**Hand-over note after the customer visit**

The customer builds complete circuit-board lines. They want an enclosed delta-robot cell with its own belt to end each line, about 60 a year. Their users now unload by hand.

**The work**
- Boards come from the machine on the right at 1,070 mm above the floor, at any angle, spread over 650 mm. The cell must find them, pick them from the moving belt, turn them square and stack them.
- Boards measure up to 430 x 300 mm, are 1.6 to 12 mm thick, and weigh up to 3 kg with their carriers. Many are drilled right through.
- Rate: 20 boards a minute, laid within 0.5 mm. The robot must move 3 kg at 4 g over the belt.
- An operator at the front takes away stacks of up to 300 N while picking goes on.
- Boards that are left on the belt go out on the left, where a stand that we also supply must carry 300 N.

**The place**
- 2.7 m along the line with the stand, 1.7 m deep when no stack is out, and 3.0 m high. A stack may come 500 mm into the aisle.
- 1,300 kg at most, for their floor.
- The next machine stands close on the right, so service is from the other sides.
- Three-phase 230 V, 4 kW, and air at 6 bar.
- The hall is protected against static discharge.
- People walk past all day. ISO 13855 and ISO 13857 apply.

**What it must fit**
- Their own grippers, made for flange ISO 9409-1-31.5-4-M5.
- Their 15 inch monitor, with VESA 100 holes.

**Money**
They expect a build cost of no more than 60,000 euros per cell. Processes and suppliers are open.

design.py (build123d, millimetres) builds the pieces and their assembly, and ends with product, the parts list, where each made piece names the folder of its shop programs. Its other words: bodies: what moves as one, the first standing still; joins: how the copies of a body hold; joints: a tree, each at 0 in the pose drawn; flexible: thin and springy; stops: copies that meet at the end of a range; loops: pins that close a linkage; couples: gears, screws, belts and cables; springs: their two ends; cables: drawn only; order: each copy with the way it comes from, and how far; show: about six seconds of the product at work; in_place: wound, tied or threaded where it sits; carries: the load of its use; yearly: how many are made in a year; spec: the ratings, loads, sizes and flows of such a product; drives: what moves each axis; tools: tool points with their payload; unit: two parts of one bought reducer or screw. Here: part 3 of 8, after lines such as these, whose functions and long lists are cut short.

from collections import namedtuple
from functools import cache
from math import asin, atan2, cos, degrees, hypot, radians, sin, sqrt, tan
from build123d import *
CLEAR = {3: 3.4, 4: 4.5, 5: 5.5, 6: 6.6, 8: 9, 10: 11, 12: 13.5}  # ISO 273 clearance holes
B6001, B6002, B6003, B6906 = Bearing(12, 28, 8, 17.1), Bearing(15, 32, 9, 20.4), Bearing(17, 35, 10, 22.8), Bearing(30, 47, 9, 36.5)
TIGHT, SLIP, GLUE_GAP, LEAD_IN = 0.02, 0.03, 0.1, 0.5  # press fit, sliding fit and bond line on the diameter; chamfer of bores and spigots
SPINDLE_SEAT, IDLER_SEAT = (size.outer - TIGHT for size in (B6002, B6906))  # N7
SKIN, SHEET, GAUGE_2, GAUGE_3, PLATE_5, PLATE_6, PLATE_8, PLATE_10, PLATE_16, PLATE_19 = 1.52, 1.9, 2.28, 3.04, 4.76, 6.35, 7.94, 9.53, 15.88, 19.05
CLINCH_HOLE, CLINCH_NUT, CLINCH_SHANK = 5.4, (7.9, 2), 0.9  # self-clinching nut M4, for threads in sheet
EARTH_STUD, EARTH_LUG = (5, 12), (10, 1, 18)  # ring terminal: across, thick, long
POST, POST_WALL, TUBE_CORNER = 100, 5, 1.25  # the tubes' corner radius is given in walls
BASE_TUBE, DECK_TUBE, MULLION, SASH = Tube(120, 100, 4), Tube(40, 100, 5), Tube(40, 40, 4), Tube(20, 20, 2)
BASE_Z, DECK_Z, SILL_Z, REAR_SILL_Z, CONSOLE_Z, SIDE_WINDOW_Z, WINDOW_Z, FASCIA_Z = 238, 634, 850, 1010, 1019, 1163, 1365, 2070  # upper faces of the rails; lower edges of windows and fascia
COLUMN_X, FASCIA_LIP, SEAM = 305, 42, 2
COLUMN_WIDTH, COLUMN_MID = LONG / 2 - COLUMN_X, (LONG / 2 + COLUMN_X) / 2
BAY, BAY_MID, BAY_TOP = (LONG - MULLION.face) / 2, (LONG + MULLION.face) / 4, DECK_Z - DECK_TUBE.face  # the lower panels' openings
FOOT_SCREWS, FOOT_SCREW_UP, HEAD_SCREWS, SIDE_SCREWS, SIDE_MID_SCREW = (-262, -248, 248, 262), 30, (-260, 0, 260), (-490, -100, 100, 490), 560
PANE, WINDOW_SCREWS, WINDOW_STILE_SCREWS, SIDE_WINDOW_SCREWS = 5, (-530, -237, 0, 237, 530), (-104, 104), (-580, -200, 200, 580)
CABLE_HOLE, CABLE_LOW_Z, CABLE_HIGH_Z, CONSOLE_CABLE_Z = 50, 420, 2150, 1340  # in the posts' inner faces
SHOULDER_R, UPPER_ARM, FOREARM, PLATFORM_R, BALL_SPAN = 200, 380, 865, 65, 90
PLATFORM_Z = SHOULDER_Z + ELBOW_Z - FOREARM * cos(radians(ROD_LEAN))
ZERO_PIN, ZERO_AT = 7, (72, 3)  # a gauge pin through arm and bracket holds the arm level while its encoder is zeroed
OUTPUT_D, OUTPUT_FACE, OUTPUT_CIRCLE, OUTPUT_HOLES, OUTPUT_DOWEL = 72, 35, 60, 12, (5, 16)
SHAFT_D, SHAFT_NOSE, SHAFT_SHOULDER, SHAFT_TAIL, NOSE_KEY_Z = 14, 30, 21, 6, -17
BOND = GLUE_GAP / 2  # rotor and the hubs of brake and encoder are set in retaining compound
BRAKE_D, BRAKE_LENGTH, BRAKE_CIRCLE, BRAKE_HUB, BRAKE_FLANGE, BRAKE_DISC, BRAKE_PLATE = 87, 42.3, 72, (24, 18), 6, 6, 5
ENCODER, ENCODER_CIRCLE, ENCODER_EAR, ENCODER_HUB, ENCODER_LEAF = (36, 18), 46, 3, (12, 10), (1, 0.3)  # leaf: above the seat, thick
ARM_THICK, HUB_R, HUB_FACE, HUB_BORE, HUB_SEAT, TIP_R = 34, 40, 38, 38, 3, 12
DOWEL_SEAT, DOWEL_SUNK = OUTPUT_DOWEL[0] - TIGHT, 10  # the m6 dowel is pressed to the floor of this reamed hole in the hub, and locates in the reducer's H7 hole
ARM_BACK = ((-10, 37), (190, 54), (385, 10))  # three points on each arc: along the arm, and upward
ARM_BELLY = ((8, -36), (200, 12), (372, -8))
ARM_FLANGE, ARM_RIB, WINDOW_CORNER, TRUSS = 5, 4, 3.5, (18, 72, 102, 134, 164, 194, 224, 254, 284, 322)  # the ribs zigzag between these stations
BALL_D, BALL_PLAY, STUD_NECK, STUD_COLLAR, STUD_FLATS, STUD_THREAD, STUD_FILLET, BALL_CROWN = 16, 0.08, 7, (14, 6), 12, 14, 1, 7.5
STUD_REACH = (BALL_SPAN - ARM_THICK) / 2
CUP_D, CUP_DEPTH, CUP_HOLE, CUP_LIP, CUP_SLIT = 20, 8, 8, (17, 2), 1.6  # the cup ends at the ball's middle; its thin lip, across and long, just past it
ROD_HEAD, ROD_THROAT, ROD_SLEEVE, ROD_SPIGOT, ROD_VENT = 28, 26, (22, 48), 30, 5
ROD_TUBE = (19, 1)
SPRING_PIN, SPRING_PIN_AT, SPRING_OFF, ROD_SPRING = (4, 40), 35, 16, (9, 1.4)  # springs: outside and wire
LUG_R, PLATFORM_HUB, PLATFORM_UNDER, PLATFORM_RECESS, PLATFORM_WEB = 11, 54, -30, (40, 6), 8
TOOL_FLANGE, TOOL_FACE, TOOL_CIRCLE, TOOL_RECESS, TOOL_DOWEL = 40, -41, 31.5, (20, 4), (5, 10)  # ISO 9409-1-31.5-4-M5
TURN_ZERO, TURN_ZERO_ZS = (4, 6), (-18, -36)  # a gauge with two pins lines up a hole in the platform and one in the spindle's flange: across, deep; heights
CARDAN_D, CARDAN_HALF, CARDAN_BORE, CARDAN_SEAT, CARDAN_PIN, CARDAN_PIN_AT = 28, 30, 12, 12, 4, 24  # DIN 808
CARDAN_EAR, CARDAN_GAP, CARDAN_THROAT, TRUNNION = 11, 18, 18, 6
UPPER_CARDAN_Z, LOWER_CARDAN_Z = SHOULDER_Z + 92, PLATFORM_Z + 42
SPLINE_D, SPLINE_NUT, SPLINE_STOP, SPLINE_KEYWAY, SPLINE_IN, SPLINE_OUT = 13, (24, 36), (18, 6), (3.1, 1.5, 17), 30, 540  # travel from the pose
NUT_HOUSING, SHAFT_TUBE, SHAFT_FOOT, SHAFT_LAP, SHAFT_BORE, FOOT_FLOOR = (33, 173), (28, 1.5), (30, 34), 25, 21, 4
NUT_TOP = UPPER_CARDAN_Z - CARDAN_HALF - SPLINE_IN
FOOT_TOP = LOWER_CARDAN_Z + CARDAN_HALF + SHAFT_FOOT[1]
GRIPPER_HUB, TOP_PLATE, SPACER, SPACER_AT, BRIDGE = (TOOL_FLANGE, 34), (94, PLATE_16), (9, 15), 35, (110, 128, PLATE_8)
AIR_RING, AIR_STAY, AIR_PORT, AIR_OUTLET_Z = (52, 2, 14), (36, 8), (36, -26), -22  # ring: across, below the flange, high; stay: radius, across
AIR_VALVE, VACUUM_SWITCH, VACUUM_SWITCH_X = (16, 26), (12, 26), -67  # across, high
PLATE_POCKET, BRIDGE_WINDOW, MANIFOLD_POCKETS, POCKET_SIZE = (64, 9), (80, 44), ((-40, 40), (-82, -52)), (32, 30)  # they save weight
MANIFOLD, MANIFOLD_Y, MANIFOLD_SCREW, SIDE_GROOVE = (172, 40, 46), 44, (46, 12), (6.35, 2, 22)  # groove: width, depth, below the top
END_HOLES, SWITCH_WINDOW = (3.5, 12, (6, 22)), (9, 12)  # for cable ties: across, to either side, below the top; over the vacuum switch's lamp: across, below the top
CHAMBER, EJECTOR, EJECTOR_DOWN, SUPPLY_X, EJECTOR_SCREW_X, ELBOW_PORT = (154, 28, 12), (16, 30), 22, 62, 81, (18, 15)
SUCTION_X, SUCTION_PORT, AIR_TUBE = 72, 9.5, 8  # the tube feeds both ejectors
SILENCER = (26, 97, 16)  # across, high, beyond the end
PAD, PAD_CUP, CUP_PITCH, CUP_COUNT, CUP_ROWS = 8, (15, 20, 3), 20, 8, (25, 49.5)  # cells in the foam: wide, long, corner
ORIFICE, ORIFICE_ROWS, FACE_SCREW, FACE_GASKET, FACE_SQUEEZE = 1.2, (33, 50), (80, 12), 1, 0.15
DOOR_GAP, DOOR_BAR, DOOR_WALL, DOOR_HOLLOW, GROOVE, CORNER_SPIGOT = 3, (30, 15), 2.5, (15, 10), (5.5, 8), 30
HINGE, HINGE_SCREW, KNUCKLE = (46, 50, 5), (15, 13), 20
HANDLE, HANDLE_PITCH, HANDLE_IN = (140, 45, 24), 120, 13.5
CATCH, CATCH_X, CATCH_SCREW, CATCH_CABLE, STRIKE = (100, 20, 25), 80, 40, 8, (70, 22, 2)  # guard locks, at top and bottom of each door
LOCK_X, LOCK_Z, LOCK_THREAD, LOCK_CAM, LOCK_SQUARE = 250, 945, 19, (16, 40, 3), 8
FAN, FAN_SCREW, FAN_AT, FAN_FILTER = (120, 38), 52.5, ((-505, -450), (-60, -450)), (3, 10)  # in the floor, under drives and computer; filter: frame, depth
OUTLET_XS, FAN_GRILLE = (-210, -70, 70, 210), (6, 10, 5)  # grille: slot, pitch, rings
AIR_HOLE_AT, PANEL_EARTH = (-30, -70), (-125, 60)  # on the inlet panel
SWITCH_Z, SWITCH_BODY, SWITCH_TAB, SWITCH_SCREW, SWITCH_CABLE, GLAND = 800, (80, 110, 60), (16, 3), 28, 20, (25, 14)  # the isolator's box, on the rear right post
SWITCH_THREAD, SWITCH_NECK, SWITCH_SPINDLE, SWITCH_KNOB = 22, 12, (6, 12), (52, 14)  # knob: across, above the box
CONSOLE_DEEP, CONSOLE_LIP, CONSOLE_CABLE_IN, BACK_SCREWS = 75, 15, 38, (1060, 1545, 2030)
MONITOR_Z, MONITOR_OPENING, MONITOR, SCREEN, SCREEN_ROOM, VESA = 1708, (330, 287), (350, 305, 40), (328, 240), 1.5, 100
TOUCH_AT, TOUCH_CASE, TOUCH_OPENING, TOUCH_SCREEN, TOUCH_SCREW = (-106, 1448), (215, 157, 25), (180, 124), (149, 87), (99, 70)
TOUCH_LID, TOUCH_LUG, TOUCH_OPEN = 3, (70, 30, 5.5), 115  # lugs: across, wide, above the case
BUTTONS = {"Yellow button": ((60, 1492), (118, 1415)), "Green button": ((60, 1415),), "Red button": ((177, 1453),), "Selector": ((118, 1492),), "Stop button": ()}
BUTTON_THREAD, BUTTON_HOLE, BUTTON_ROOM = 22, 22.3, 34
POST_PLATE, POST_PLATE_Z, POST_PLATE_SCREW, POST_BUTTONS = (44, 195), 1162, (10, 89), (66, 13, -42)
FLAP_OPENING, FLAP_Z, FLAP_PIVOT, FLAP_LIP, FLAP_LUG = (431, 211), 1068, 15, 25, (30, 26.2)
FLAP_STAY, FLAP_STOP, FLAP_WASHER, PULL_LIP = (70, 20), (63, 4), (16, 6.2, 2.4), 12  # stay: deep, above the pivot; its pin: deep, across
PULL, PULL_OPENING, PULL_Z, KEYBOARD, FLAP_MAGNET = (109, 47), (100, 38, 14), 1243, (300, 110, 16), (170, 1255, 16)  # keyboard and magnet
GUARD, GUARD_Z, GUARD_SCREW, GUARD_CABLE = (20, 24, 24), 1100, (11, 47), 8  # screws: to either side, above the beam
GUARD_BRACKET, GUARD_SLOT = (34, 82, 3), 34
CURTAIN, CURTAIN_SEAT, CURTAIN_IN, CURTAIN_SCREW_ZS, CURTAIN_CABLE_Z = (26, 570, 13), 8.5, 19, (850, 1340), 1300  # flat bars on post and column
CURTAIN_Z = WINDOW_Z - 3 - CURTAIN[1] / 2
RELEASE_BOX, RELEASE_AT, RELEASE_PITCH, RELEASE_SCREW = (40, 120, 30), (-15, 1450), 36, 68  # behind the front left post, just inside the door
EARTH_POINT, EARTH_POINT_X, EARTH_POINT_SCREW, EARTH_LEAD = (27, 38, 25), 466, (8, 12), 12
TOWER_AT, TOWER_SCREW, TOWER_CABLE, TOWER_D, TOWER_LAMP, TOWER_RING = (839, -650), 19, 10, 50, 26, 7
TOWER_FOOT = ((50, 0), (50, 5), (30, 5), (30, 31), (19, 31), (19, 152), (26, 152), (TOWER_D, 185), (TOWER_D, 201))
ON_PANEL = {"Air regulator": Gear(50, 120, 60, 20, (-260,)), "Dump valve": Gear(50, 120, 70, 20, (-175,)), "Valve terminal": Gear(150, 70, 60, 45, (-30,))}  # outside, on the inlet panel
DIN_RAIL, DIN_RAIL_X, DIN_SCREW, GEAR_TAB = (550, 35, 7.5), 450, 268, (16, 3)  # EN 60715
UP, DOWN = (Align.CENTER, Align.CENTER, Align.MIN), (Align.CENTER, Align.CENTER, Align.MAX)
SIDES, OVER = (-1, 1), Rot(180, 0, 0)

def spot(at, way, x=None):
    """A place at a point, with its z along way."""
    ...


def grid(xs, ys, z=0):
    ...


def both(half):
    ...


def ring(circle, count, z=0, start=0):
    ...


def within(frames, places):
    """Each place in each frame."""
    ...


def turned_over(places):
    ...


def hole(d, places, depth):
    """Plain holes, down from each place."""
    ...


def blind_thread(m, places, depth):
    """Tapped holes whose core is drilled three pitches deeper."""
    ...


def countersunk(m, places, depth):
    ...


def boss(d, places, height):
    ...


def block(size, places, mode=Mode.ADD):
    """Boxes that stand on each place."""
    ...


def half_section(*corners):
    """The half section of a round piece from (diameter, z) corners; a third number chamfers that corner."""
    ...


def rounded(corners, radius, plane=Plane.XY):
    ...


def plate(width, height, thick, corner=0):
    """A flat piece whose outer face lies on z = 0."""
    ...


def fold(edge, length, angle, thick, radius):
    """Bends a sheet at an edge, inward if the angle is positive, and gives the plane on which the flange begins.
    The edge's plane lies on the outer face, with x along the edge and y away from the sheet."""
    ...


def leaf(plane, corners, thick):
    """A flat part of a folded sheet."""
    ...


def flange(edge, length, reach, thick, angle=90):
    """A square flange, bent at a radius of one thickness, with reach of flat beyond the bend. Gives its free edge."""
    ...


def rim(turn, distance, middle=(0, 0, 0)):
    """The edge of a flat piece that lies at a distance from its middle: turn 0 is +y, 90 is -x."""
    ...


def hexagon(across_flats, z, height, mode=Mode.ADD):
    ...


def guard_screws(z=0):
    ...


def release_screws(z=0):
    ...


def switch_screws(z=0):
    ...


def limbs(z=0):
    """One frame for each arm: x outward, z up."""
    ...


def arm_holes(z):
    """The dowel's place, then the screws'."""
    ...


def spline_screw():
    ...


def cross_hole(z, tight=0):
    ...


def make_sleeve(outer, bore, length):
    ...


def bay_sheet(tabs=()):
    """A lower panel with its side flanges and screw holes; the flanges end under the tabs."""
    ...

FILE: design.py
@cache
def make_encoder_plate():
    with BuildPart() as carrier:
        Cylinder(BRAKE_D / 2 - 1, GAUGE_3, align=DOWN)
        Hole(SHAFT_D / 2 + 2)
        hole(CLEAR[4], ring(BRAKE_CIRCLE, 3), GAUGE_3)
        hole(3, ring(ENCODER_CIRCLE, 2, start=90), GAUGE_3)
    return carrier.part


@cache
def make_encoder():
    """It rides on its hub in bearings of its own; a leaf spring to two pads keeps it from turning and lets it follow the shaft."""
    above, thick = ENCODER_LEAF
    neck, under = ENCODER_HUB[0] + 8, 2 * above + thick
    with BuildPart() as encoder:
        with BuildSketch(Plane.XY.offset(above)):
            SlotCenterToCenter(ENCODER_CIRCLE, 8)
        extrude(amount=thick)
        boss(9, ring(ENCODER_CIRCLE, 2), ENCODER_EAR)
        revolve(half_section((0, above), (neck, above), (neck, under), (ENCODER[0], under), (ENCODER[0], ENCODER[1], 1), (0, ENCODER[1])), Axis.Z)
        hole(ENCODER_HUB[0] + 0.1, [Pos(0, 0, ENCODER_HUB[1] + 3)], ENCODER[1])
        hole(CLEAR[3], ring(ENCODER_CIRCLE, 2, ENCODER_EAR), ENCODER_EAR)
    return encoder.part


# ================================================================ robot: upper arm, forearm, platform
@cache
def make_upper_arm():
    """On the shoulder: x along the arm, y down, z toward the drive."""
    back, belly = ([(x, -up) for x, up in arc] for arc in (ARM_BACK, ARM_BELLY))
    with BuildSketch() as bow:
        with BuildLine():
            arcs = ThreePointArc(*back), ThreePointArc(*belly)
            Line(back[0], belly[0])
            Line(back[2], belly[2])
        make_face()
    nodes = [arcs[k % 2].intersect(Plane.YZ.offset(x)).vertex() for k, x in enumerate(TRUSS)]
    with BuildSketch() as cells:
        for corners in zip(nodes, nodes[1:], nodes[2:]):
            with BuildSketch(mode=Mode.PRIVATE) as cell:
                Polygon(*[(c.X, c.Y) for c in corners], align=None)
                offset(amount=-ARM_RIB / 2, kind=Kind.INTERSECTION)
                add(offset(bow.sketch, -ARM_FLANGE, mode=Mode.PRIVATE), mode=Mode.INTERSECT)
                Circle(HUB_R + 1, mode=Mode.SUBTRACT)
                with Locations(ZERO_AT):
                    Circle(ZERO_PIN / 2 + ARM_RIB, mode=Mode.SUBTRACT)
                offset(amount=-WINDOW_CORNER, kind=Kind.INTERSECTION)
                offset(amount=WINDOW_CORNER)
            add(cell.sketch)
    dowel, screws = arm_holes(OUTPUT_FACE)[0], arm_holes(HUB_SEAT)[1]
    with BuildPart() as arm:
        with BuildSketch() as outline:
            add(bow.sketch)
            Circle(HUB_R)
            with Locations((UPPER_ARM, 0)):
                Circle(TIP_R)
            fillet([v for v in outline.vertices() if 0 < v.X < UPPER_ARM and v.Y > 0], 2 * ARM_FLANGE)
            add(cells.sketch, mode=Mode.SUBTRACT)
        extrude(amount=ARM_THICK / 2, both=True)
        Cylinder(HUB_R, HUB_FACE, align=UP)
        Hole(HUB_BORE / 2)
        hole(OUTPUT_D + 0.04, [Pos(0, 0, HUB_FACE)], HUB_FACE - OUTPUT_FACE)
        with Locations(*turned_over(within(screws, [Pos(0, 0, -HUB_SEAT - ARM_THICK / 2)]))):
            CounterBoreHole(CLEAR[5] / 2, 4.5, HUB_SEAT + ARM_THICK / 2)
        hole(DOWEL_SEAT, dowel, DOWEL_SUNK)
        with Locations(*dowel):
            Cone(DOWEL_SEAT / 2, DOWEL_SEAT / 2 + LEAD_IN, LEAD_IN, align=DOWN, mode=Mode.SUBTRACT)
        hole(8, [Pos(UPPER_ARM, 0, ARM_THICK / 2)], ARM_THICK)
        hole(ZERO_PIN, [Pos(*ZERO_AT, ARM_THICK / 2)], ARM_THICK)
    return arm.part


@cache
def make_ball_stud():
    """Origin: the shoulder."""
    collar, high = STUD_COLLAR
    under = STUD_REACH - sqrt(BALL_D ** 2 - STUD_NECK ** 2) / 2
    with BuildPart() as stud:
        revolve(half_section((0, -STUD_THREAD), (8, -STUD_THREAD, 1), (8, -2.5), (6.4, -2.5), (6.4, 0), (collar, 0), (collar, high), (STUD_FLATS - 2, high),
                             (STUD_NECK, under - 2), (STUD_NECK, STUD_REACH), (0, STUD_REACH)), Axis.Z)
        with Locations((0, 0, STUD_REACH)):
            Sphere(BALL_D / 2)
        fillet([e for e in stud.edges().filter_by(GeomType.CIRCLE) if e.radius < STUD_FLATS / 2 and high - 1 < e.arc_center.Z < under + 1], STUD_FILLET)
        split(bisect_by=Plane.XY.offset(STUD_REACH + BALL_CROWN), keep=Keep.BOTTOM)
        block((collar, 2, high), grid([0], both(STUD_FLATS / 2 + 1)), Mode.SUBTRACT)
    return stud.part


@cache
def make_ball_cup():
    """The springs hold it on its ball. Its slit lip clicks on and off with about 70 N, which keeps a rod in place until they are hooked and lets it jump off in a crash.
    A worn one is pushed out through the rod end's hole. Origin: the ball's centre."""
    across, long = CUP_LIP
    with BuildPart() as cup:
        revolve(half_section((CUP_HOLE, -long), (across, -long), (across, 0), (CUP_D + 3 * TIGHT, 0), (CUP_D + 3 * TIGHT, CUP_DEPTH, 0.3), (CUP_HOLE, CUP_DEPTH)), Axis.Z)
        Sphere((BALL_D + BALL_PLAY) / 2, mode=Mode.SUBTRACT)
        block((2 * CUP_D, CUP_SLIT, long), [Pos(0, 0, -long) * Rot(0, 0, turn) for turn in (45, 135)], Mode.SUBTRACT)
    return cup.part


@cache
def make_rod_end():
    """Origin: the ball's centre. The rod runs along -z, and the cup opens toward -x."""
    sleeve, length = ROD_SLEEVE
    spigot = ROD_TUBE[0] - 2 * ROD_TUBE[1] - GLUE_GAP
    with BuildPart() as end:
        revolve(half_section((0, 0), (sleeve, 0), (sleeve, -length, 1), (spigot, -length), (spigot, -length - ROD_SPIGOT, LEAD_IN), (0, -length - ROD_SPIGOT)), Axis.Z)
        Sphere(ROD_HEAD / 2)
        block((ROD_HEAD, 2 * ROD_HEAD, 2 * ROD_HEAD), [Pos(-ROD_HEAD / 2, 0, -ROD_THROAT)], Mode.SUBTRACT)
        face = [spot((0, 0, 0), (-1, 0, 0))]
        hole(CUP_D, face, CUP_DEPTH)
        hole(ROD_VENT, face, ROD_HEAD)
        hole(SPRING_PIN[0] - TIGHT, [spot((0, sleeve, -SPRING_PIN_AT), (0, 1, 0))], 2 * sleeve)
    return end.part


@cache
def make_forearm_tube():
    return make_sleeve(ROD_TUBE[0], ROD_TUBE[0] - 2 * ROD_TUBE[1], FOREARM - 2 * ROD_SLEEVE[1])


@cache
def make_spring_pin():
    d, length = SPRING_PIN
    with BuildPart() as pin:
        revolve(half_section((0, -length / 2), (d, -length / 2, 0.4), (d, length / 2, 0.4), (0, length / 2)), Axis.Z)
        for z in both(SPRING_OFF):
            revolve(half_section((d - 1, z - 0.75), (d + 1, z - 0.75), (d + 1, z + 0.75), (d - 1, z + 0.75)), Axis.Z, mode=Mode.SUBTRACT)  # the hooks lie here
    return pin.part


@cache
def make_rod_spring():
    return make_sleeve(ROD_SPRING[0], ROD_SPRING[0] - 2 * ROD_SPRING[1], BALL_SPAN - SPRING_PIN[0])

def make_platform():
    """Origin: in the plane of the balls."""
    seat_top = PLATFORM_RECESS[1]
    with BuildPart() as platform:
        with BuildSketch() as star:
            Circle(PLATFORM_HUB / 2 + 1)
            with Locations(*limbs()):
                Rectangle(PLATFORM_R + LUG_R, ARM_THICK, align=(Align.MIN, Align.CENTER))
            fillet([v for v in star.vertices() if hypot(v.X, v.Y) < PLATFORM_HUB / 2 + 2 and v.Y], PLATFORM_WEB)
        extrude(amount=LUG_R, both=True)
        tips = [e for e in platform.edges().filter_by(GeomType.LINE) if hypot(e.center().X, e.center().Y) > PLATFORM_R + LUG_R - 1 and abs(e.center().Z) > 1]
        chamfer(tips, LUG_R / 2)
        Cylinder(PLATFORM_HUB / 2, -PLATFORM_UNDER, align=DOWN)
        revolve(half_section((0, LUG_R), (PLATFORM_RECESS[0], LUG_R), (PLATFORM_RECESS[0], seat_top), (SPINDLE_SEAT + 2 * LEAD_IN, seat_top), (SPINDLE_SEAT, seat_top - LEAD_IN),
                             (SPINDLE_SEAT, seat_top - B6002.width), (SPINDLE_SEAT - 4, seat_top - B6002.width), (SPINDLE_SEAT - 4, PLATFORM_UNDER + B6002.width),
                             (SPINDLE_SEAT, PLATFORM_UNDER + B6002.width), (SPINDLE_SEAT, PLATFORM_UNDER + LEAD_IN), (SPINDLE_SEAT + 2 * LEAD_IN, PLATFORM_UNDER), (0, PLATFORM_UNDER)),
                Axis.Z, mode=Mode.SUBTRACT)
        hole(8, within(limbs(), [spot((PLATFORM_R, ARM_THICK / 2, 0), (0, 1, 0))]), ARM_THICK)
        hole(CLEAR[4], [limbs(LUG_R)[0] * Pos(AIR_STAY[0], 0)], 2 * LUG_R)
        hole(TURN_ZERO[0], [spot((0, -PLATFORM_HUB / 2, TURN_ZERO_ZS[0]), (0, -1, 0))], TURN_ZERO[1])
    return platform.part


def make_spindle():
    """In the platform's coordinates."""
    seat, nut, end = B6002.bore + 0.01, PLATFORM_RECESS[1], LOWER_CARDAN_Z - CARDAN_HALF - PLATFORM_Z
    face = turned_over(ring(TOOL_CIRCLE, 4, TOOL_FACE, 45))
    with BuildPart() as spindle:
        revolve(half_section((0, TOOL_FACE + TOOL_RECESS[1]), (TOOL_RECESS[0], TOOL_FACE + TOOL_RECESS[1]), (TOOL_RECESS[0], TOOL_FACE, LEAD_IN), (TOOL_FLANGE, TOOL_FACE, LEAD_IN),
                             (TOOL_FLANGE, PLATFORM_UNDER - 1, LEAD_IN), (B6002.split - 1, PLATFORM_UNDER - 1), (B6002.split - 1, PLATFORM_UNDER), (seat, PLATFORM_UNDER),
                             (seat, nut - 2), (B6002.bore - 1.5, nut - 2), (B6002.bore - 1.5, nut), (B6002.bore, nut), (B6002.bore, end, 0.7),
                             (CARDAN_BORE - 0.02, end), (CARDAN_BORE - 0.02, end + CARDAN_SEAT - 0.5, LEAD_IN), (0, end + CARDAN_SEAT - 0.5)), Axis.Z)
        hole(5, face, PLATFORM_UNDER - 1 - TOOL_FACE)
        hole(TOOL_DOWEL[0], [Pos(TOOL_CIRCLE / 2, 0, TOOL_FACE) * OVER], TOOL_DOWEL[1] / 2)
        cross_hole(end + CARDAN_HALF - CARDAN_PIN_AT)
        hole(TURN_ZERO[0], [spot((0, -TOOL_FLANGE / 2, TURN_ZERO_ZS[1]), (0, -1, 0))], TURN_ZERO[1])  # a quarter turn from the dowel
    return spindle.part


# ================================================================ robot: telescopic shaft
@cache
def make_cardan_yoke():
    """Origin: the joint's centre; its ears lie on the x axis."""
    with BuildPart() as yoke:
        with BuildSketch(Plane.YZ):
            Circle(CARDAN_EAR / 2)
            Rectangle(CARDAN_EAR, CARDAN_THROAT, align=(Align.CENTER, Align.MIN))
            Circle(TRUNNION / 2 + 0.02, mode=Mode.SUBTRACT)
        extrude(amount=CARDAN_D / 2, both=True)
        Box(CARDAN_GAP, CARDAN_D, 2 * CARDAN_THROAT, mode=Mode.SUBTRACT)
        Cylinder(CARDAN_D / 2, 2 * CARDAN_HALF, mode=Mode.INTERSECT)
        boss(CARDAN_D, [Pos(0, 0, CARDAN_THROAT)], CARDAN_HALF - CARDAN_THROAT)
        hole(CARDAN_BORE, [Pos(0, 0, CARDAN_HALF)], CARDAN_SEAT)
        cross_hole(CARDAN_PIN_AT, TIGHT)
    return yoke.part


@cache
def make_cardan_cross():
    with BuildPart() as cross:
        Box(CARDAN_GAP - 0.1, CARDAN_EAR - 2, CARDAN_EAR - 2)
        Box(CARDAN_EAR - 2, CARDAN_GAP - 0.1, CARDAN_EAR - 2)
        for turn in ((90, 0, 0), (0, 90, 0)):
            Cylinder(TRUNNION / 2, CARDAN_D - 1, rotation=turn)
    return cross.part


def make_spline_shaft():
    """Origin: the upper joint's end face. A collar at its foot ends the travel."""
    stop = -SPLINE_IN - SPLINE_NUT[1] - SPLINE_OUT
    with BuildPart() as shaft:
        revolve(half_section((0, CARDAN_SEAT - 0.5), (CARDAN_BORE - 0.02, CARDAN_SEAT - 0.5, LEAD_IN), (CARDAN_BORE - 0.02, 0), (SPLINE_D, 0), (SPLINE_D, stop),
                             (SPLINE_STOP[0], stop), (SPLINE_STOP[0], stop - SPLINE_STOP[1], 1), (0, stop - SPLINE_STOP[1])), Axis.Z)
        block((3, 2, -stop), grid([0], both(SPLINE_D / 2), stop), Mode.SUBTRACT)
        hole(CARDAN_PIN, [spot((0, CARDAN_D, CARDAN_HALF - CARDAN_PIN_AT), (0, 1, 0))], 2 * CARDAN_D)
    return shaft.part


def make_spline_nut():
    wide, deep, long = SPLINE_KEYWAY
    with BuildPart() as nut:
        Cylinder(SPLINE_NUT[0] / 2, SPLINE_NUT[1], align=DOWN)
        block((2 * deep, wide, long), [Pos(SPLINE_NUT[0] / 2, 0, -(SPLINE_NUT[1] + long) / 2)], Mode.SUBTRACT)
        Hole(SPLINE_D / 2 + 0.02)
        block((2.96, 1.96, SPLINE_NUT[1]), grid([0], both(SPLINE_D / 2), -SPLINE_NUT[1]))
    return nut.part


def make_nut_housing():
    """The nut is bonded in, and a set screw in its keyway takes the torque."""
    (outer, length), seat = NUT_HOUSING, SPLINE_NUT[0] + BOND
    with BuildPart() as housing:
        revolve(half_section((seat, 0, LEAD_IN), (outer, 0, 1), (outer, -length, 1), (SHAFT_TUBE[0] + GLUE_GAP, -length, LEAD_IN), (SHAFT_TUBE[0] + GLUE_GAP, SHAFT_LAP - length),
                             (SHAFT_BORE, SHAFT_LAP - length), (SHAFT_BORE, -SPLINE_NUT[1]), (seat, -SPLINE_NUT[1])), Axis.Z)
        hole(3, [spline_screw()], outer / 2)
    return housing.part


def make_shaft_tube():
    return make_sleeve(SHAFT_TUBE[0], SHAFT_TUBE[0] - 2 * SHAFT_TUBE[1], NUT_TOP - NUT_HOUSING[1] + SHAFT_LAP - FOOT_TOP)


def make_shaft_foot():
    """Origin: the lower joint's end face."""
    outer, high = SHAFT_FOOT
    spigot = SHAFT_TUBE[0] - 2 * SHAFT_TUBE[1] - GLUE_GAP
    with BuildPart() as foot:
        revolve(half_section((0, 0.5 - CARDAN_SEAT), (CARDAN_BORE - 0.02, 0.5 - CARDAN_SEAT, LEAD_IN), (CARDAN_BORE - 0.02, 0), (outer, 0, 1), (outer, high), (spigot, high),
                             (spigot, high + SHAFT_LAP, LEAD_IN), (SHAFT_BORE, high + SHAFT_LAP), (SHAFT_BORE, FOOT_FLOOR), (0, FOOT_FLOOR)), Axis.Z)
        hole(CARDAN_PIN, [spot((0, CARDAN_D, CARDAN_PIN_AT - CARDAN_HALF), (0, 1, 0))], 2 * CARDAN_D)
    return foot.part


# ================================================================ gripper; each piece hangs from its z = 0
def make_air_rotor():
    """The turning part of the rotary air feed, between tool flange and gripper, with an outlet to each side. Its underside repeats the tool flange's face."""
    d, high = GRIPPER_HUB
    with BuildPart() as hub:
        revolve(half_section((0, TOOL_RECESS[1] - 1), (TOOL_RECESS[0] - 0.04, TOOL_RECESS[1] - 1, LEAD_IN), (TOOL_RECESS[0] - 0.04, 0), (d, 0, LEAD_IN), (d, -high, LEAD_IN),
                             (TOOL_RECESS[0], -high, LEAD_IN), (TOOL_RECESS[0], TOOL_RECESS[1] - high), (0, TOOL_RECESS[1] - high)), Axis.Z)
        hole(CLEAR[5], ring(TOOL_CIRCLE, 4, 0, 45), high)
        hole(TOOL_DOWEL[0], [Pos(TOOL_CIRCLE / 2, 0), Pos(TOOL_CIRCLE / 2, 0, -high) * OVER], TOOL_DOWEL[1] / 2 + 2)
        boss(9, [spot((0, -d / 2 - 3, AIR_OUTLET_Z), (0, 1, 0))], d + 6)
    return hub.part


def make_air_ring():
    """Its still part, with the valve that starts and stops the ejectors; a stay ties it to the platform, so that tube and cable don't wind up"""
    outer, below, high = AIR_RING
    with BuildPart() as still:
        with BuildSketch(Plane.XY.offset(-below)):
            Circle(outer / 2)
            for x, y in ((AIR_STAY[0], 0), AIR_PORT):
                SlotCenterPoint((x / 2, y / 2), (x, y), high)
            Circle(GRIPPER_HUB[0] / 2 + 0.03, mode=Mode.SUBTRACT)
        extrude(amount=-high)
        boss(AIR_VALVE[0], [Pos(*AIR_PORT, -below)], AIR_VALVE[1])
        hole(4, [Pos(AIR_STAY[0], 0, -below)], high)
    return still.part


def spacers(z=0):
    return grid(both(SPACER_AT), both(SPACER_AT), z)


def make_gripper_plate():
    side, thick = TOP_PLATE
    with BuildPart() as top:
        with BuildSketch() as outline:
            Rectangle(side, side)
            with Locations(*ring(side + 2 * SPACER_AT - 20, 4)):
                Circle(SPACER_AT, mode=Mode.SUBTRACT)
            fillet(outline.vertices(), 8)
        extrude(amount=-thick)
        hole(CLEAR[5], spacers(), thick)
        hole(CLEAR[5], ring(TOOL_CIRCLE, 4, 0, 45), thick)
        hole(PLATE_POCKET[0], [Pos(0, 0, -thick) * OVER], PLATE_POCKET[1])
    return top.part


def bridge_screws():
    return within(grid([0], both(MANIFOLD_Y)), manifold_screws())


def manifold_screws():
    return [Pos(MANIFOLD_SCREW[0], MANIFOLD_SCREW[1]), Pos(MANIFOLD_SCREW[0], -MANIFOLD_SCREW[1]), Pos(-MANIFOLD_SCREW[0], 0)]


def make_gripper_bridge():
    with BuildPart() as bridge:
        plate(*BRIDGE, 5)
        with BuildSketch():
            RectangleRounded(*BRIDGE_WINDOW, 8)
        extrude(amount=-BRIDGE[2], mode=Mode.SUBTRACT)
        hole(5, spacers(), BRIDGE[2])
        hole(CLEAR[4], bridge_screws(), BRIDGE[2])
    return bridge.part


@cache
def make_manifold():
    """The ejector in its +x end is fed from above at its nozzle, draws from the chamber below and blows out through its silencer."""
    length, width, high = MANIFOLD
    with BuildPart() as manifold:
        Box(*MANIFOLD, align=DOWN)
        with BuildSketch(Plane.XY.offset(-high)):
            RectangleRounded(*CHAMBER[:2], 7)
        extrude(amount=CHAMBER[2], mode=Mode.SUBTRACT)
        with BuildSketch():
            for start, end in MANIFOLD_POCKETS:
                with Locations(((start + end) / 2, 0)):
                    RectangleRounded(end - start, POCKET_SIZE[0], 7)
        extrude(amount=-POCKET_SIZE[1], mode=Mode.SUBTRACT)
        block((length, 2 * SIDE_GROOVE[1], SIDE_GROOVE[0]), grid([0], both(width / 2), -SIDE_GROOVE[2] - SIDE_GROOVE[0] / 2), Mode.SUBTRACT)
        hole(EJECTOR[0], [spot((length / 2, 0, -EJECTOR_DOWN), (1, 0, 0))], EJECTOR[1] + 2)
        hole(SUCTION_PORT, [Pos(SUCTION_X, 0, -EJECTOR_DOWN)], high)
        blind_thread(5, [Pos(SUPPLY_X, 0)], 7)
        hole(4.2, [Pos(SUPPLY_X, 0)], EJECTOR_DOWN)
        blind_thread(4, manifold_screws(), 10)
        hole(4, [Pos(EJECTOR_SCREW_X, 0)], EJECTOR_DOWN)
        hole(5, [vacuum_port()], high - POCKET_SIZE[1])
        hole(SWITCH_WINDOW[0], [spot((VACUUM_SWITCH_X, -width / 2, -SWITCH_WINDOW[1]), (0, -1, 0))], width)
        hole(END_HOLES[0], [spot((-length / 2, y, -down), (-1, 0, 0)) for y in both(END_HOLES[1]) for down in END_HOLES[2]], 10)
        blind_thread(3, turned_over(face_screws_under(-high)), 7)
    return manifold.part


def vacuum_port():
    return Pos(VACUUM_SWITCH_X, 0, -POCKET_SIZE[1])


def face_screws_under(z=0):
    """Those of one manifold."""
    return grid(both(FACE_SCREW[0]), both(FACE_SCREW[1]), z)


def suction_cups(rows):
    return grid([CUP_PITCH * (k - (CUP_COUNT - 1) / 2) for k in range(CUP_COUNT)], [s * y for s in SIDES for y in rows])


@cache
def make_manifold_gasket():
    with BuildPart() as gasket:
        plate(*MANIFOLD[:2], FACE_GASKET, 2)
        opening(CHAMBER, (0, 0), FACE_GASKET, 7)
        hole(CLEAR[3], face_screws_under(), FACE_GASKET)
    return gasket.part


@cache
def make_vacuum_switch():
    d, high = VACUUM_SWITCH
    with BuildPart() as switch:
        revolve(half_section((0, -4), (5, -4, 0.5), (5, 0), (d, 0), (d, high, 1), (0, high)), Axis.Z)
    return switch.part


def make_orifice_plate():
    """Comes off for cleaning. A restrictor over each cell passes what a drilled board leaks, and little more if the cell is uncovered."""
    with BuildPart() as orifices:
        plate(MANIFOLD[0], 2 * MANIFOLD_Y + MANIFOLD[1], GAUGE_2, 2)
        hole(ORIFICE, suction_cups(ORIFICE_ROWS), GAUGE_2)
        countersunk(3, turned_over(within(grid([0], both(MANIFOLD_Y)), face_screws_under(-GAUGE_2))), GAUGE_2)
    return orifices.part


def make_suction_pad():
    """Conductive closed-cell foam, which follows a bowed board; it is self-adhesive and peels off when worn.
    Its 32 cells, 9350 mm2, hold 560 N at 0.6 bar on a tight board: 2.1 times what the payload asks at 4 g sideways and a friction of 0.5.
    With one 0.8 mm hole or ten 0.3 mm vias under every cell they hold 180 N: 3.4 times what a drilled board of 0.6 kg asks at 4 g. A drilled one of 3 kg is moved at 1 g."""
    with BuildPart() as pad:
        plate(MANIFOLD[0], 2 * MANIFOLD_Y + MANIFOLD[1], PAD, 2)
        with BuildSketch():
            with Locations(*suction_cups(CUP_ROWS)):
                RectangleRounded(*PAD_CUP)
        extrude(amount=-PAD, mode=Mode.SUBTRACT)
    return pad.part


@cache
def make_ejector():
    """Its foot lies along -x; the nozzles of its two stages and the silencer stand in the upright tube."""
    d, high, out = SILENCER
    with BuildPart() as ejector:
        revolve(Pos(out, 0, -EJECTOR[0] / 2) * half_section((0, 0), (d, 0, 3), (d, high, 3), (0, high)), Axis((out, 0, 0), (0, 0, 1)))
        boss(EJECTOR[0] - 2, [spot((out, 0, 0), (-1, 0, 0))], out)
        boss(EJECTOR[0] - BOND, [spot((0, 0, 0), (-1, 0, 0))], EJECTOR[1])
    return ejector.part


@cache
def make_air_elbow():
    """M5 push-in elbow; the tube goes in from -x."""
    reach, high = ELBOW_PORT
    with BuildPart() as fitting:
        revolve(half_section((0, -4), (5, -4, 0.5), (5, 0), (8, 0), (8, 5), (10, 6), (10, high + 6, 1), (0, high + 6)), Axis.Z)
        boss(9, [spot((0, 0, high), (-1, 0, 0))], reach)
    return fitting.part


# ================================================================ doors; each lies with its outer face on z = 0
def door_bar(length):
    """Along x, with the groove for the pane toward +y."""
    wide, thick = DOOR_BAR
    with BuildSketch() as section:
        with Locations((0, -thick / 2)):
            RectangleRounded(wide, thick, 1)
            with Locations((DOOR_WALL + (DOOR_HOLLOW[0] - wide) / 2, 0)):
                Rectangle(*DOOR_HOLLOW, mode=Mode.SUBTRACT)
            with Locations((wide / 2, 0)):
                Rectangle(2 * GROOVE[1], GROOVE[0], mode=Mode.SUBTRACT)
    extrude(Plane.YZ * section.sketch, amount=length / 2, both=True)


@cache
def make_door_rail(door):
    with BuildPart() as rail:
        door_bar(door.width - 2 * DOOR_BAR[0])
    return rail.part


@cache
def make_hinge_stile(door):
    with BuildPart() as stile:
        door_bar(door.height - 2 * DOOR_BAR[0])
        hole(5, grid([h + s for h in both(door.hinge) for s in both(HINGE_SCREW[1])], [HINGE_SCREW[0] - (DOOR_GAP + DOOR_BAR[0]) / 2]), DOOR_BAR[1])
    return stile.part


@cache
def make_handle_stile(door):
    with BuildPart() as stile:
        door_bar(door.height - 2 * DOOR_BAR[0])
        hole(CLEAR[6], grid(both(HANDLE_PITCH / 2), [HANDLE_IN - DOOR_BAR[0] / 2]), DOOR_BAR[1])
    return stile.part


@cache
def make_door_pane(door):
    rim_width = DOOR_BAR[0] - GROOVE[1] + 1
    with BuildPart() as pane:
        plate(door.width - 2 * rim_width, door.height - 2 * rim_width, PANE, 3)
    return pane.part


@cache
def make_door_corner():
    wide, thick = DOOR_BAR
    spigot, off, under = (CORNER_SPIGOT, DOOR_HOLLOW[0] - 2 * GLUE_GAP, DOOR_HOLLOW[1] - 2 * GLUE_GAP), DOOR_WALL + (DOOR_HOLLOW[0] - wide) / 2, GLUE_GAP - (thick + DOOR_HOLLOW[1]) / 2
    with BuildPart() as corner:
        plate(wide, wide, thick, 1)
        block(spigot, [Pos((wide + CORNER_SPIGOT) / 2, off, under), Pos(off, (wide + CORNER_SPIGOT) / 2, under) * Rot(0, 0, 90)])
        block((2 * GROOVE[1], 2 * GROOVE[1], GROOVE[0]), [Pos(wide / 2, wide / 2, -(thick + GROOVE[0]) / 2)], Mode.SUBTRACT)
    return corner.part


@cache
def make_hinge_leaf(side):
    """side -1: on the post, with the pin; 1: on the door."""
    wide, high, thick = HINGE
    axis = spot((0, -high / 2, thick), (0, 1, 0))
    with BuildPart() as leaf_part:
        with BuildSketch(Plane.XY):
            with Locations((side * wide / 4, 0)):
                RectangleRounded(wide / 2, high, 3)
        extrude(amount=thick)
        boss(2 * thick, [axis], high)
        for y, length in ([(0, KNUCKLE + 0.2)] if side < 0 else [(y, high) for y in both((high + KNUCKLE) / 2)]):
            block((2 * thick + 0.4, length, 2 * thick), [Pos(0, y)], Mode.SUBTRACT)
        boss(thick, [axis], high) if side < 0 else hole(thick + 0.06, [axis * OVER], high)
        countersunk(5, grid([side * HINGE_SCREW[0]], both(HINGE_SCREW[1]), thick), thick)
    return leaf_part.part


@cache
def make_door_handle():
    length, high, wide = HANDLE
    outer, inner = length / 2, HANDLE_PITCH - length / 2
    with BuildPart() as handle:
        extrude(rounded([(-outer, 0), (-outer, high - 22), (22 - outer, high), (outer - 22, high), (outer, high - 22), (outer, 0), (inner, 0), (inner, high - 25),
                         (inner - 11, high - 14), (11 - inner, high - 14), (-inner, high - 25), (-inner, 0)], 2, Plane.YZ), amount=wide / 2, both=True)
        hole(6, turned_over(grid([0], both(HANDLE_PITCH / 2))), 14)
    return handle.part


@cache
def make_door_switch():
    with BuildPart() as switch:
        plate(*CATCH, 2)
        hole(CLEAR[4], grid(both(CATCH_SCREW), [0]), CATCH[2])
    return switch.part


@cache
def make_door_strike():
    with BuildPart() as strike:
        plate(*STRIKE, 2)
    return strike.part


# ================================================================ rear panels
@cache
def make_rear_panel():
    """Origin: on the floor under its middle."""
    half, low, high = BAY / 2 - SEAM, DECK_Z + SEAM, REAR_SILL_Z - SEAM
    with BuildPart() as panel:
        leaf(Plane.XY, [(-half, low), (half, low), (half, high), (-half, high)], SKIN)
        hole(CLEAR[4], grid(FOOT_SCREWS, [DECK_Z + FOOT_SCREW_UP]), SKIN)
        hole(LOCK_THREAD + 0.3, grid(both(LOCK_X), [LOCK_Z]), SKIN)
    return panel.part


def lock_thread():
    return Pos(0, 0, -SKIN - MULLION.depth - LOCK_CAM[2]) * OVER


@cache
def make_panel_lock():
    seat, square = -SKIN - MULLION.depth, LOCK_CAM[2] - 0.3
    with BuildPart() as lock:
        revolve(half_section((0, seat), (14, seat), (14, -30), (LOCK_THREAD, -30), (LOCK_THREAD, 0), (23, 0), (23, 3, 1), (0, 3)), Axis.Z)
        block((LOCK_SQUARE - 0.1, LOCK_SQUARE - 0.1, square), [Pos(0, 0, seat - square)])
        hole(6, [lock_thread()], 12)
        block((1.5, 8, 3), [Pos()], Mode.SUBTRACT)
    return lock.part


@cache
def make_lock_cam():
    with BuildPart() as cam:
        with BuildSketch():
            SlotCenterPoint((0, LOCK_CAM[1] / 2), (0, 0), LOCK_CAM[0])
            Rectangle(LOCK_SQUARE, LOCK_SQUARE, mode=Mode.SUBTRACT)
        extrude(amount=-LOCK_CAM[2])
    return cam.part


def fan_screws(z=0):
    return grid(both(FAN_SCREW), both(FAN_SCREW), z)


def grille(places, depth):
    """Rings of slots, down from each place."""
    slot, pitch, rings = FAN_GRILLE
    with BuildSketch() as slots:
        for radius in range(2 * pitch, (rings + 1) * pitch, pitch):
            for start in range(0, 360, 90):
                web = degrees(slot / radius)
                SlotArc(Edge.make_circle(radius, start_angle=start + web, end_angle=start + 90 - web), slot)
    for place in places:
        extrude(place * slots.sketch, amount=depth, dir=(0, 0, -1), mode=Mode.SUBTRACT)


def make_fan_panel():
    """The fans' air leaves here, after it has passed the switchgear and the backplate's edges."""
    with BuildPart() as panel:
        bay_sheet()
        grille(grid(OUTLET_XS, [0]), SKIN)
    return panel.part


@cache
def make_fan_filter():
    """Under the floor; its mat is left off"""
    frame, deep = FAN_FILTER
    with BuildPart() as cassette:
        with BuildSketch():
            RectangleRounded(FAN[0], FAN[0], 7)
        extrude(amount=frame)
        boss(FAN[0] - 2, [Pos()], deep)
        hole(FAN[0] - 6, [Pos(0, 0, deep - 2)], deep)
        grille([Pos(0, 0, deep)], 2)
        hole(CLEAR[4], fan_screws(frame), frame)
    return cassette.part


@cache
def make_cabinet_fan():
    side, deep = FAN
    with BuildPart() as fan:
        plate(side, side, deep, 7)
        Hole(side / 2 - 2.5)
        boss(45, [Pos(0, 0, -deep)], deep - 4)
        block((side - 2, 5, 3), [Pos(0, 0, -deep) * Rot(0, 0, a) for a in (0, 90)])
        with Locations(*[at * Rot(35, 0, 0) for at in ring(76, 7, -deep / 2)]):
            Box(35, 26, 1.5)
        hole(4, fan_screws(), deep)
    return fan.part


def make_inlet_panel():
    with BuildPart() as panel:
        bay_sheet()
        hole(CLINCH_HOLE, [at for gear in ON_PANEL.values() for at in within(gear_places(gear), gear_screws(gear))], SKIN)
        hole(CABLE_HOLE, [Pos(*AIR_HOLE_AT)], SKIN)
        hole(EARTH_STUD[0], [Pos(*PANEL_EARTH)], SKIN)
    return panel.part


def gland_place():
    return spot((0, -SWITCH_BODY[1] / 2, -SWITCH_BODY[2] / 2), (0, -1, 0))


def make_main_switch():
    """In a box of its own, whose face lies on z = 0."""
    wide, high, deep = SWITCH_BODY
    with BuildPart() as switch:
        plate(wide, high, deep, 6)
        block((wide - 12, high + 2 * SWITCH_TAB[0], SWITCH_TAB[1]), [Pos(0, 0, -deep)])
        revolve(half_section((0, 0), (SWITCH_THREAD, 0), (SWITCH_THREAD, SWITCH_NECK, 1), (0, SWITCH_NECK)), Axis.Z)
        boss(SWITCH_SPINDLE[0], [Pos(0, 0, SWITCH_NECK)], SWITCH_SPINDLE[1])
        hole(CLEAR[4], switch_screws(SWITCH_TAB[1] - deep), SWITCH_TAB[1])
        hole(GLAND[0], [gland_place()], 14)
        hole(SWITCH_CABLE + 10, [Pos(0, 0, -deep) * OVER], 3)
    return switch.part


def make_switch_front():
    """Screws on the isolator's neck."""
    with BuildPart() as front:
        block((66, 66, 8), [Pos()])
        boss(SWITCH_KNOB[0], [Pos()], SWITCH_KNOB[1])
        hole(SWITCH_THREAD, [OVER], SWITCH_KNOB[1])
    return front.part


def make_switch_knob():
    d, above = SWITCH_KNOB
    with BuildPart() as knob:
        boss(d, [Pos(0, 0, above)], 6)
        block((14, d - 4, 22), [Pos(0, 0, above)])
        hole(SWITCH_SPINDLE[0], [OVER], SWITCH_NECK + SWITCH_SPINDLE[1])
    return knob.part


def make_gland(thread_d, bore):
    with BuildPart() as gland:
        revolve(half_section((0, -12), (thread_d, -12), (thread_d, 0), (thread_d + 3, 0), (thread_d + 3, thread_d, 4), (0, thread_d)), Axis.Z)
        hexagon(thread_d + 5, 0, 6)
        Hole(bore / 2)
    return gland.part


# ================================================================ control column and controls
def back_screws(z=0):
    return grid(both(COLUMN_WIDTH / 2 - 2 * SHEET - CONSOLE_LIP / 2), BACK_SCREWS, z)


def vesa(z=0):
    return grid(both(VESA / 2), both(VESA / 2), z)


def touch_screws(z=0):
    return grid(both(TOUCH_SCREW[0]), both(TOUCH_SCREW[1]), z)


def opening(size, at, depth, corner=2):
    with BuildSketch() as outline:
        RectangleRounded(*size[:2], corner)
    extrude(Pos(*at) * outline.sketch, amount=-depth, mode=Mode.SUBTRACT)


def make_console():
    """Origin: on the floor under the middle of its face."""
    half, high, middle = COLUMN_WIDTH / 2 - 2 * SHEET, FASCIA_Z - CONSOLE_Z, (FASCIA_Z + CONSOLE_Z) / 2
    with BuildPart() as console:
        leaf(Plane.XY, [(-half, CONSOLE_Z), (half, CONSOLE_Z), (half, FASCIA_Z), (-half, FASCIA_Z)], SHEET)
        for turn in (90, -90):
            flange(flange(rim(turn, half, (0, middle)), high, CONSOLE_DEEP - 4 * SHEET, SHEET), high, CONSOLE_LIP, SHEET)
        opening(MONITOR_OPENING, (0, MONITOR_Z), SHEET)
        opening(TOUCH_OPENING, TOUCH_AT, SHEET)
        opening((FLAP_OPENING[0], FLAP_OPENING[1] + 1), (0, FLAP_Z + (FLAP_OPENING[1] - 1) / 2), SHEET, 1)  # the open flap clears its lower edge
        hole(CLEAR[4], within([Pos(*TOUCH_AT)], touch_screws()), SHEET)
        hole(BUTTON_HOLE, [Pos(*at) for places in BUTTONS.values() for at in places], SHEET)
        hole(CLINCH_HOLE, turned_over(back_screws(-CONSOLE_DEEP)), SHEET)
        hole(CABLE_HOLE, [spot((COLUMN_WIDTH / 2, CONSOLE_CABLE_Z, -CONSOLE_CABLE_IN), (1, 0, 0))], SHEET)
        guard = spot((-COLUMN_WIDTH / 2, GUARD_Z, -POST / 2), (-1, 0, 0), (0, 0, 1))
        hole(CLINCH_HOLE, within([guard], guard_screws()), SHEET)
        hole(GUARD_CABLE, [guard], SHEET)
        for d, z in ((CLINCH_HOLE, CURTAIN_SCREW_ZS[1]), (GUARD_CABLE, CURTAIN_CABLE_Z)):
            hole(d, [spot((-COLUMN_WIDTH / 2, z, -CURTAIN_IN), (-1, 0, 0))], SHEET)
    return console.part


def make_console_back():
    half = COLUMN_WIDTH / 2 - SEAM
    with BuildPart() as back:
        leaf(Plane.XY, [(-half, CONSOLE_Z + SEAM), (half, CONSOLE_Z + SEAM), (half, FASCIA_Z - SEAM), (-half, FASCIA_Z - SEAM)], SHEET)
        hole(CLEAR[4], [*back_screws(), *within([Pos(0, MONITOR_Z)], vesa()), Pos(*FLAP_MAGNET[:2])], SHEET)
    return back.part


def make_monitor():
    deep = CONSOLE_DEEP - SHEET - 0.5
    with BuildPart() as monitor:
        plate(*MONITOR, 6)
        plate(VESA + 40, VESA + 40, deep, 10)
        block((*[side + 2 * SCREEN_ROOM for side in SCREEN], 1), [Pos(0, (MONITOR_OPENING[1] - SCREEN[1]) / 2, -1)], Mode.SUBTRACT)
        hole(4, turned_over(vesa(-deep)), 9)
    return monitor.part


def make_screen(size):
    with BuildPart() as screen:
        plate(*size, 1)
    return screen.part


def lid_pivot():
    return Pos(0, TOUCH_CASE[1] / 2 + TOUCH_LUG[2], TOUCH_CASE[2] + TOUCH_LID / 2)


def make_touch_panel():
    wide, high, deep = TOUCH_CASE
    with BuildPart() as panel:
        with BuildSketch():
            RectangleRounded(wide, high, 6)
        extrude(amount=deep)
        opening((wide - 12, high - 12), (0, 0, deep), 8, 3)
        block((*[side + 2 * SCREEN_ROOM for side in TOUCH_SCREEN], 1), [Pos(0, 0, deep - 9)], Mode.SUBTRACT)
        plate(TOUCH_OPENING[0] - 1, TOUCH_OPENING[1] - 1, 30, 2)
        block((TOUCH_LUG[1], TOUCH_LUG[2] + 4, deep + TOUCH_LID / 2 - 12), grid(both(TOUCH_LUG[0]), [high / 2 + TOUCH_LUG[2] / 2 + 2], 12))
        boss(8, within([lid_pivot()], [spot((x - TOUCH_LUG[1] / 2, 0, 0), (1, 0, 0)) for x in both(TOUCH_LUG[0])]), TOUCH_LUG[1])
        boss(3, [lid_pivot() * spot((-TOUCH_LUG[0], 0, 0), (1, 0, 0))], 2 * TOUCH_LUG[0])
        hole(4, turned_over(touch_screws()), 9)
    return panel.part


def make_touch_lid():
    """Drawn shut, about its pivot."""
    wide, high, deep = TOUCH_CASE
    knuckle = 2 * TOUCH_LUG[0] - TOUCH_LUG[1] - 0.2
    with BuildPart() as lid:
        with BuildSketch():
            with Locations((0, -high / 2 - TOUCH_LUG[2])):
                RectangleRounded(wide, high, 6)
            Rectangle(knuckle, TOUCH_LUG[2], align=(Align.CENTER, Align.MAX))
        extrude(amount=TOUCH_LID / 2, both=True)
        boss(8, [spot((-knuckle / 2, 0, 0), (1, 0, 0))], knuckle)
        hole(3.05, [spot((knuckle / 2, 0, 0), (1, 0, 0))], knuckle)
    return lid.part


@cache
def make_button(head, rise):
    """One-piece 22 mm operator, whose contacts lie in its round stem and take a plug, so that it passes its hole; without a head, a selector's lever."""
    with BuildPart() as button:
        revolve(half_section((0, -48), (20, -48), (20, -16), (BUTTON_THREAD, -16), (BUTTON_THREAD, 0), (29.5, 0), (29.5, 11, 1), (0, 11)), Axis.Z)
        if head:
            revolve(half_section((0, 11), (20, 11), (20, rise - 13), (head, rise - 13, 1), (head, rise - 3, 1.5), (head / 2, rise), (0, rise)), Axis.Z)
        else:
            block((8, 26, rise - 11), [Pos(0, 0, 11)])
    return button.part


def plate_screws(z=0):
    return grid(both(POST_PLATE_SCREW[0]), both(POST_PLATE_SCREW[1]), z)


@cache
def make_button_plate():
    with BuildPart() as face:
        plate(*POST_PLATE, SHEET, 2)
        hole(BUTTON_HOLE, grid([0], POST_BUTTONS), SHEET)
        hole(CLEAR[3], plate_screws(), SHEET)
    return face.part


def flap_stops():
    """On the inner faces of the flap's two stays; with the flap open, a pin here lies against the back of the console's face."""
    return [spot((s * (FLAP_OPENING[0] / 2 - SEAM - SHEET), FLAP_PIVOT - SHEET - FLAP_STOP[1] / 2, -FLAP_STOP[0]), (-s, 0, 0), (0, 1, 0)) for s in SIDES]

def make_keyboard_flap():
    """Origin: on its face, over the pivot. Each side flange reaches back as a stay."""
    half, low, high = FLAP_OPENING[0] / 2 - SEAM - 2 * SHEET, 3 - FLAP_PIVOT, FLAP_OPENING[1] - FLAP_PIVOT - SEAM
    side = [(low, 2 * SHEET), (high, 2 * SHEET), (high, FLAP_LIP), (FLAP_STAY[0] - FLAP_LIP, FLAP_LIP), FLAP_STAY[::-1], (low, FLAP_STAY[0])]  # height and depth
    with BuildPart() as flap:
        leaf(Plane.XY, [(-half, low), (half, low), (half, high), (-half, high)], SHEET)
        for s in SIDES:
            root = fold(rim(90 * s, half, (0, (low + high) / 2)), high - low, 90, SHEET, SHEET)
            leaf(root, [(s * (y - (low + high) / 2), deep - 2 * SHEET) for y, deep in side], SHEET)
        opening(PULL_OPENING, (0, PULL_Z - FLAP_Z - FLAP_PIVOT), SHEET)
        hole(6.2, [spot((FLAP_OPENING[0] / 2, 0, -FLAP_PIVOT), (1, 0, 0))], FLAP_OPENING[0])
        hole(CLINCH_HOLE, flap_stops(), SHEET)
    return flap.part


@cache
def make_flap_lug():
    with BuildPart() as lug:
        plate(*FLAP_LUG, PLATE_5, 1)
        hole(5, [Pos()], PLATE_5)
    return lug.part


@cache
def make_flap_pivot():
    """Shoulder screw, set with thread locker; origin: the shoulder's foot."""
    shoulder = SEAM + SHEET + 0.2
    with BuildPart() as screw:
        revolve(half_section((0, -6), (5, -6, 0.5), (5, 0), (6, 0), (6, shoulder), (10, shoulder), (10, shoulder + 4.5, 0.5), (0, shoulder + 4.5)), Axis.Z)
        hexagon(3, shoulder + 4.5, -2.5, Mode.SUBTRACT)
    return screw.part


def make_flap_pull():
    wide, high, deep = PULL_OPENING
    with BuildPart() as pull:
        plate(wide - 0.2, high - 0.2, deep, 2)
        with BuildSketch():
            RectangleRounded(*PULL, 3)
        extrude(amount=2)
        for turn in (0, 180):
            barb = rounded([(high / 2 - 1, -SHEET), (high / 2 + 0.5, -SHEET), (high / 2 - 1, -SHEET - 6)], 0.05, Plane.YZ)
            extrude(Rot(0, 0, turn) * barb, amount=10, both=True)
        opening((wide - 3, high - 3), (0, 0, 2), deep + 0.5, 1)
        block((wide - 2, PULL_LIP, 2), [Pos(0, (high - 2 - PULL_LIP) / 2)])  # the fingers hook behind this lip
    return pull.part


def make_keyboard():
    wide, high, thick = KEYBOARD
    with BuildPart() as keyboard:
        plate(wide, high, thick - 3, 6)
        block((16, 16, 3), grid([19 * k for k in range(-7, 8)], [19 * k for k in range(-2, 3)], -thick))
    return keyboard.part


def make_flap_magnet():
    with BuildPart() as magnet:
        revolve(half_section((0, 0), (10, 0), (10, CONSOLE_DEEP - SHEET - 8), (FLAP_MAGNET[2], CONSOLE_DEEP - SHEET - 8), (FLAP_MAGNET[2], CONSOLE_DEEP - SHEET), (0, CONSOLE_DEEP - SHEET)), Axis.Z)
        hole(4, [OVER], 9)
    return magnet.part


@cache
def make_guard_sensor():
    """It hangs on a bracket, whose two slots set the height of its beam."""
    wide, high, out = GUARD
    with BuildPart() as sensor:
        block(GUARD_BRACKET, [Pos(0, (GUARD_BRACKET[1] - high) / 2)])
        block(GUARD, [Pos()])
        boss(11, [Pos(0, 0, out)], 8)
        with BuildSketch():
            with Locations(*guard_screws()):
                SlotOverall(GUARD_SLOT, CLEAR[4], rotation=90)
        extrude(amount=GUARD_BRACKET[2], mode=Mode.SUBTRACT)
    return sensor.part


def curtain_screws(z):
    return grid([0], [high - CURTAIN_Z for high in CURTAIN_SCREW_ZS], z)


@cache
def make_light_curtain():
    """One of its two bars; they watch the opening from the trays' floors up to the window, just behind a run-in tray's front plate."""
    with BuildPart() as bar:
        block(CURTAIN, [Pos()])
        with Locations(*curtain_screws(CURTAIN[2])):
            CounterBoreHole(CLEAR[4] / 2, 4, CURTAIN[2] - CURTAIN_SEAT)
    return bar.part


def release_buttons():
    return grid([0], [RELEASE_PITCH * k for k in (-1, 0, 1)], RELEASE_BOX[2])


def make_release_box():
    """Each of its buttons lifts one shoulder's brake while it is held"""
    with BuildPart() as box:
        with BuildSketch():
            RectangleRounded(*RELEASE_BOX[:2], 4)
        extrude(amount=RELEASE_BOX[2])
        block((RELEASE_BOX[0] - 8, RELEASE_BOX[1] + 2 * GEAR_TAB[0], GEAR_TAB[1]), [Pos()])
        hole(CLEAR[4], release_screws(GEAR_TAB[1]), GEAR_TAB[1])
    return box.part


@cache
def make_release_button():
    with BuildPart() as button:
        revolve(half_section((0, 0), (18, 0), (18, 4, 0.5), (13, 4), (13, 3), (0, 3)), Axis.Z)
    return button.part


def earth_screws(z):
    return grid(both(EARTH_POINT_SCREW[0]), [EARTH_POINT_SCREW[1]], z)


def make_earth_point():
    """Takes the operator's wrist strap."""
    with BuildPart() as box:
        block(EARTH_POINT, [Pos()])
        hole(CLEAR[3], earth_screws(6), 6)
        hole(6, earth_screws(EARTH_POINT[2]), EARTH_POINT[2] - 6)
        hole(4, [Pos(0, -6, EARTH_POINT[2])], 18)
        hole(3, [OVER], 4)
    return box.part


def make_tower_foot():
    with BuildPart() as foot:
        revolve(half_section((0, 0), *TOWER_FOOT, (0, TOWER_FOOT[-1][1])), Axis.Z)
        hole(CLEAR[4], grid(both(TOWER_SCREW), [0], TOWER_FOOT[1][1]), TOWER_FOOT[1][1])
    return foot.part


@cache
def make_tower_tier(high):
    with BuildPart() as tier:
        revolve(half_section((0, 0), (TOWER_D, 0, 0.5), (TOWER_D, high, 0.5), (0, high)), Axis.Z)
    return tier.part
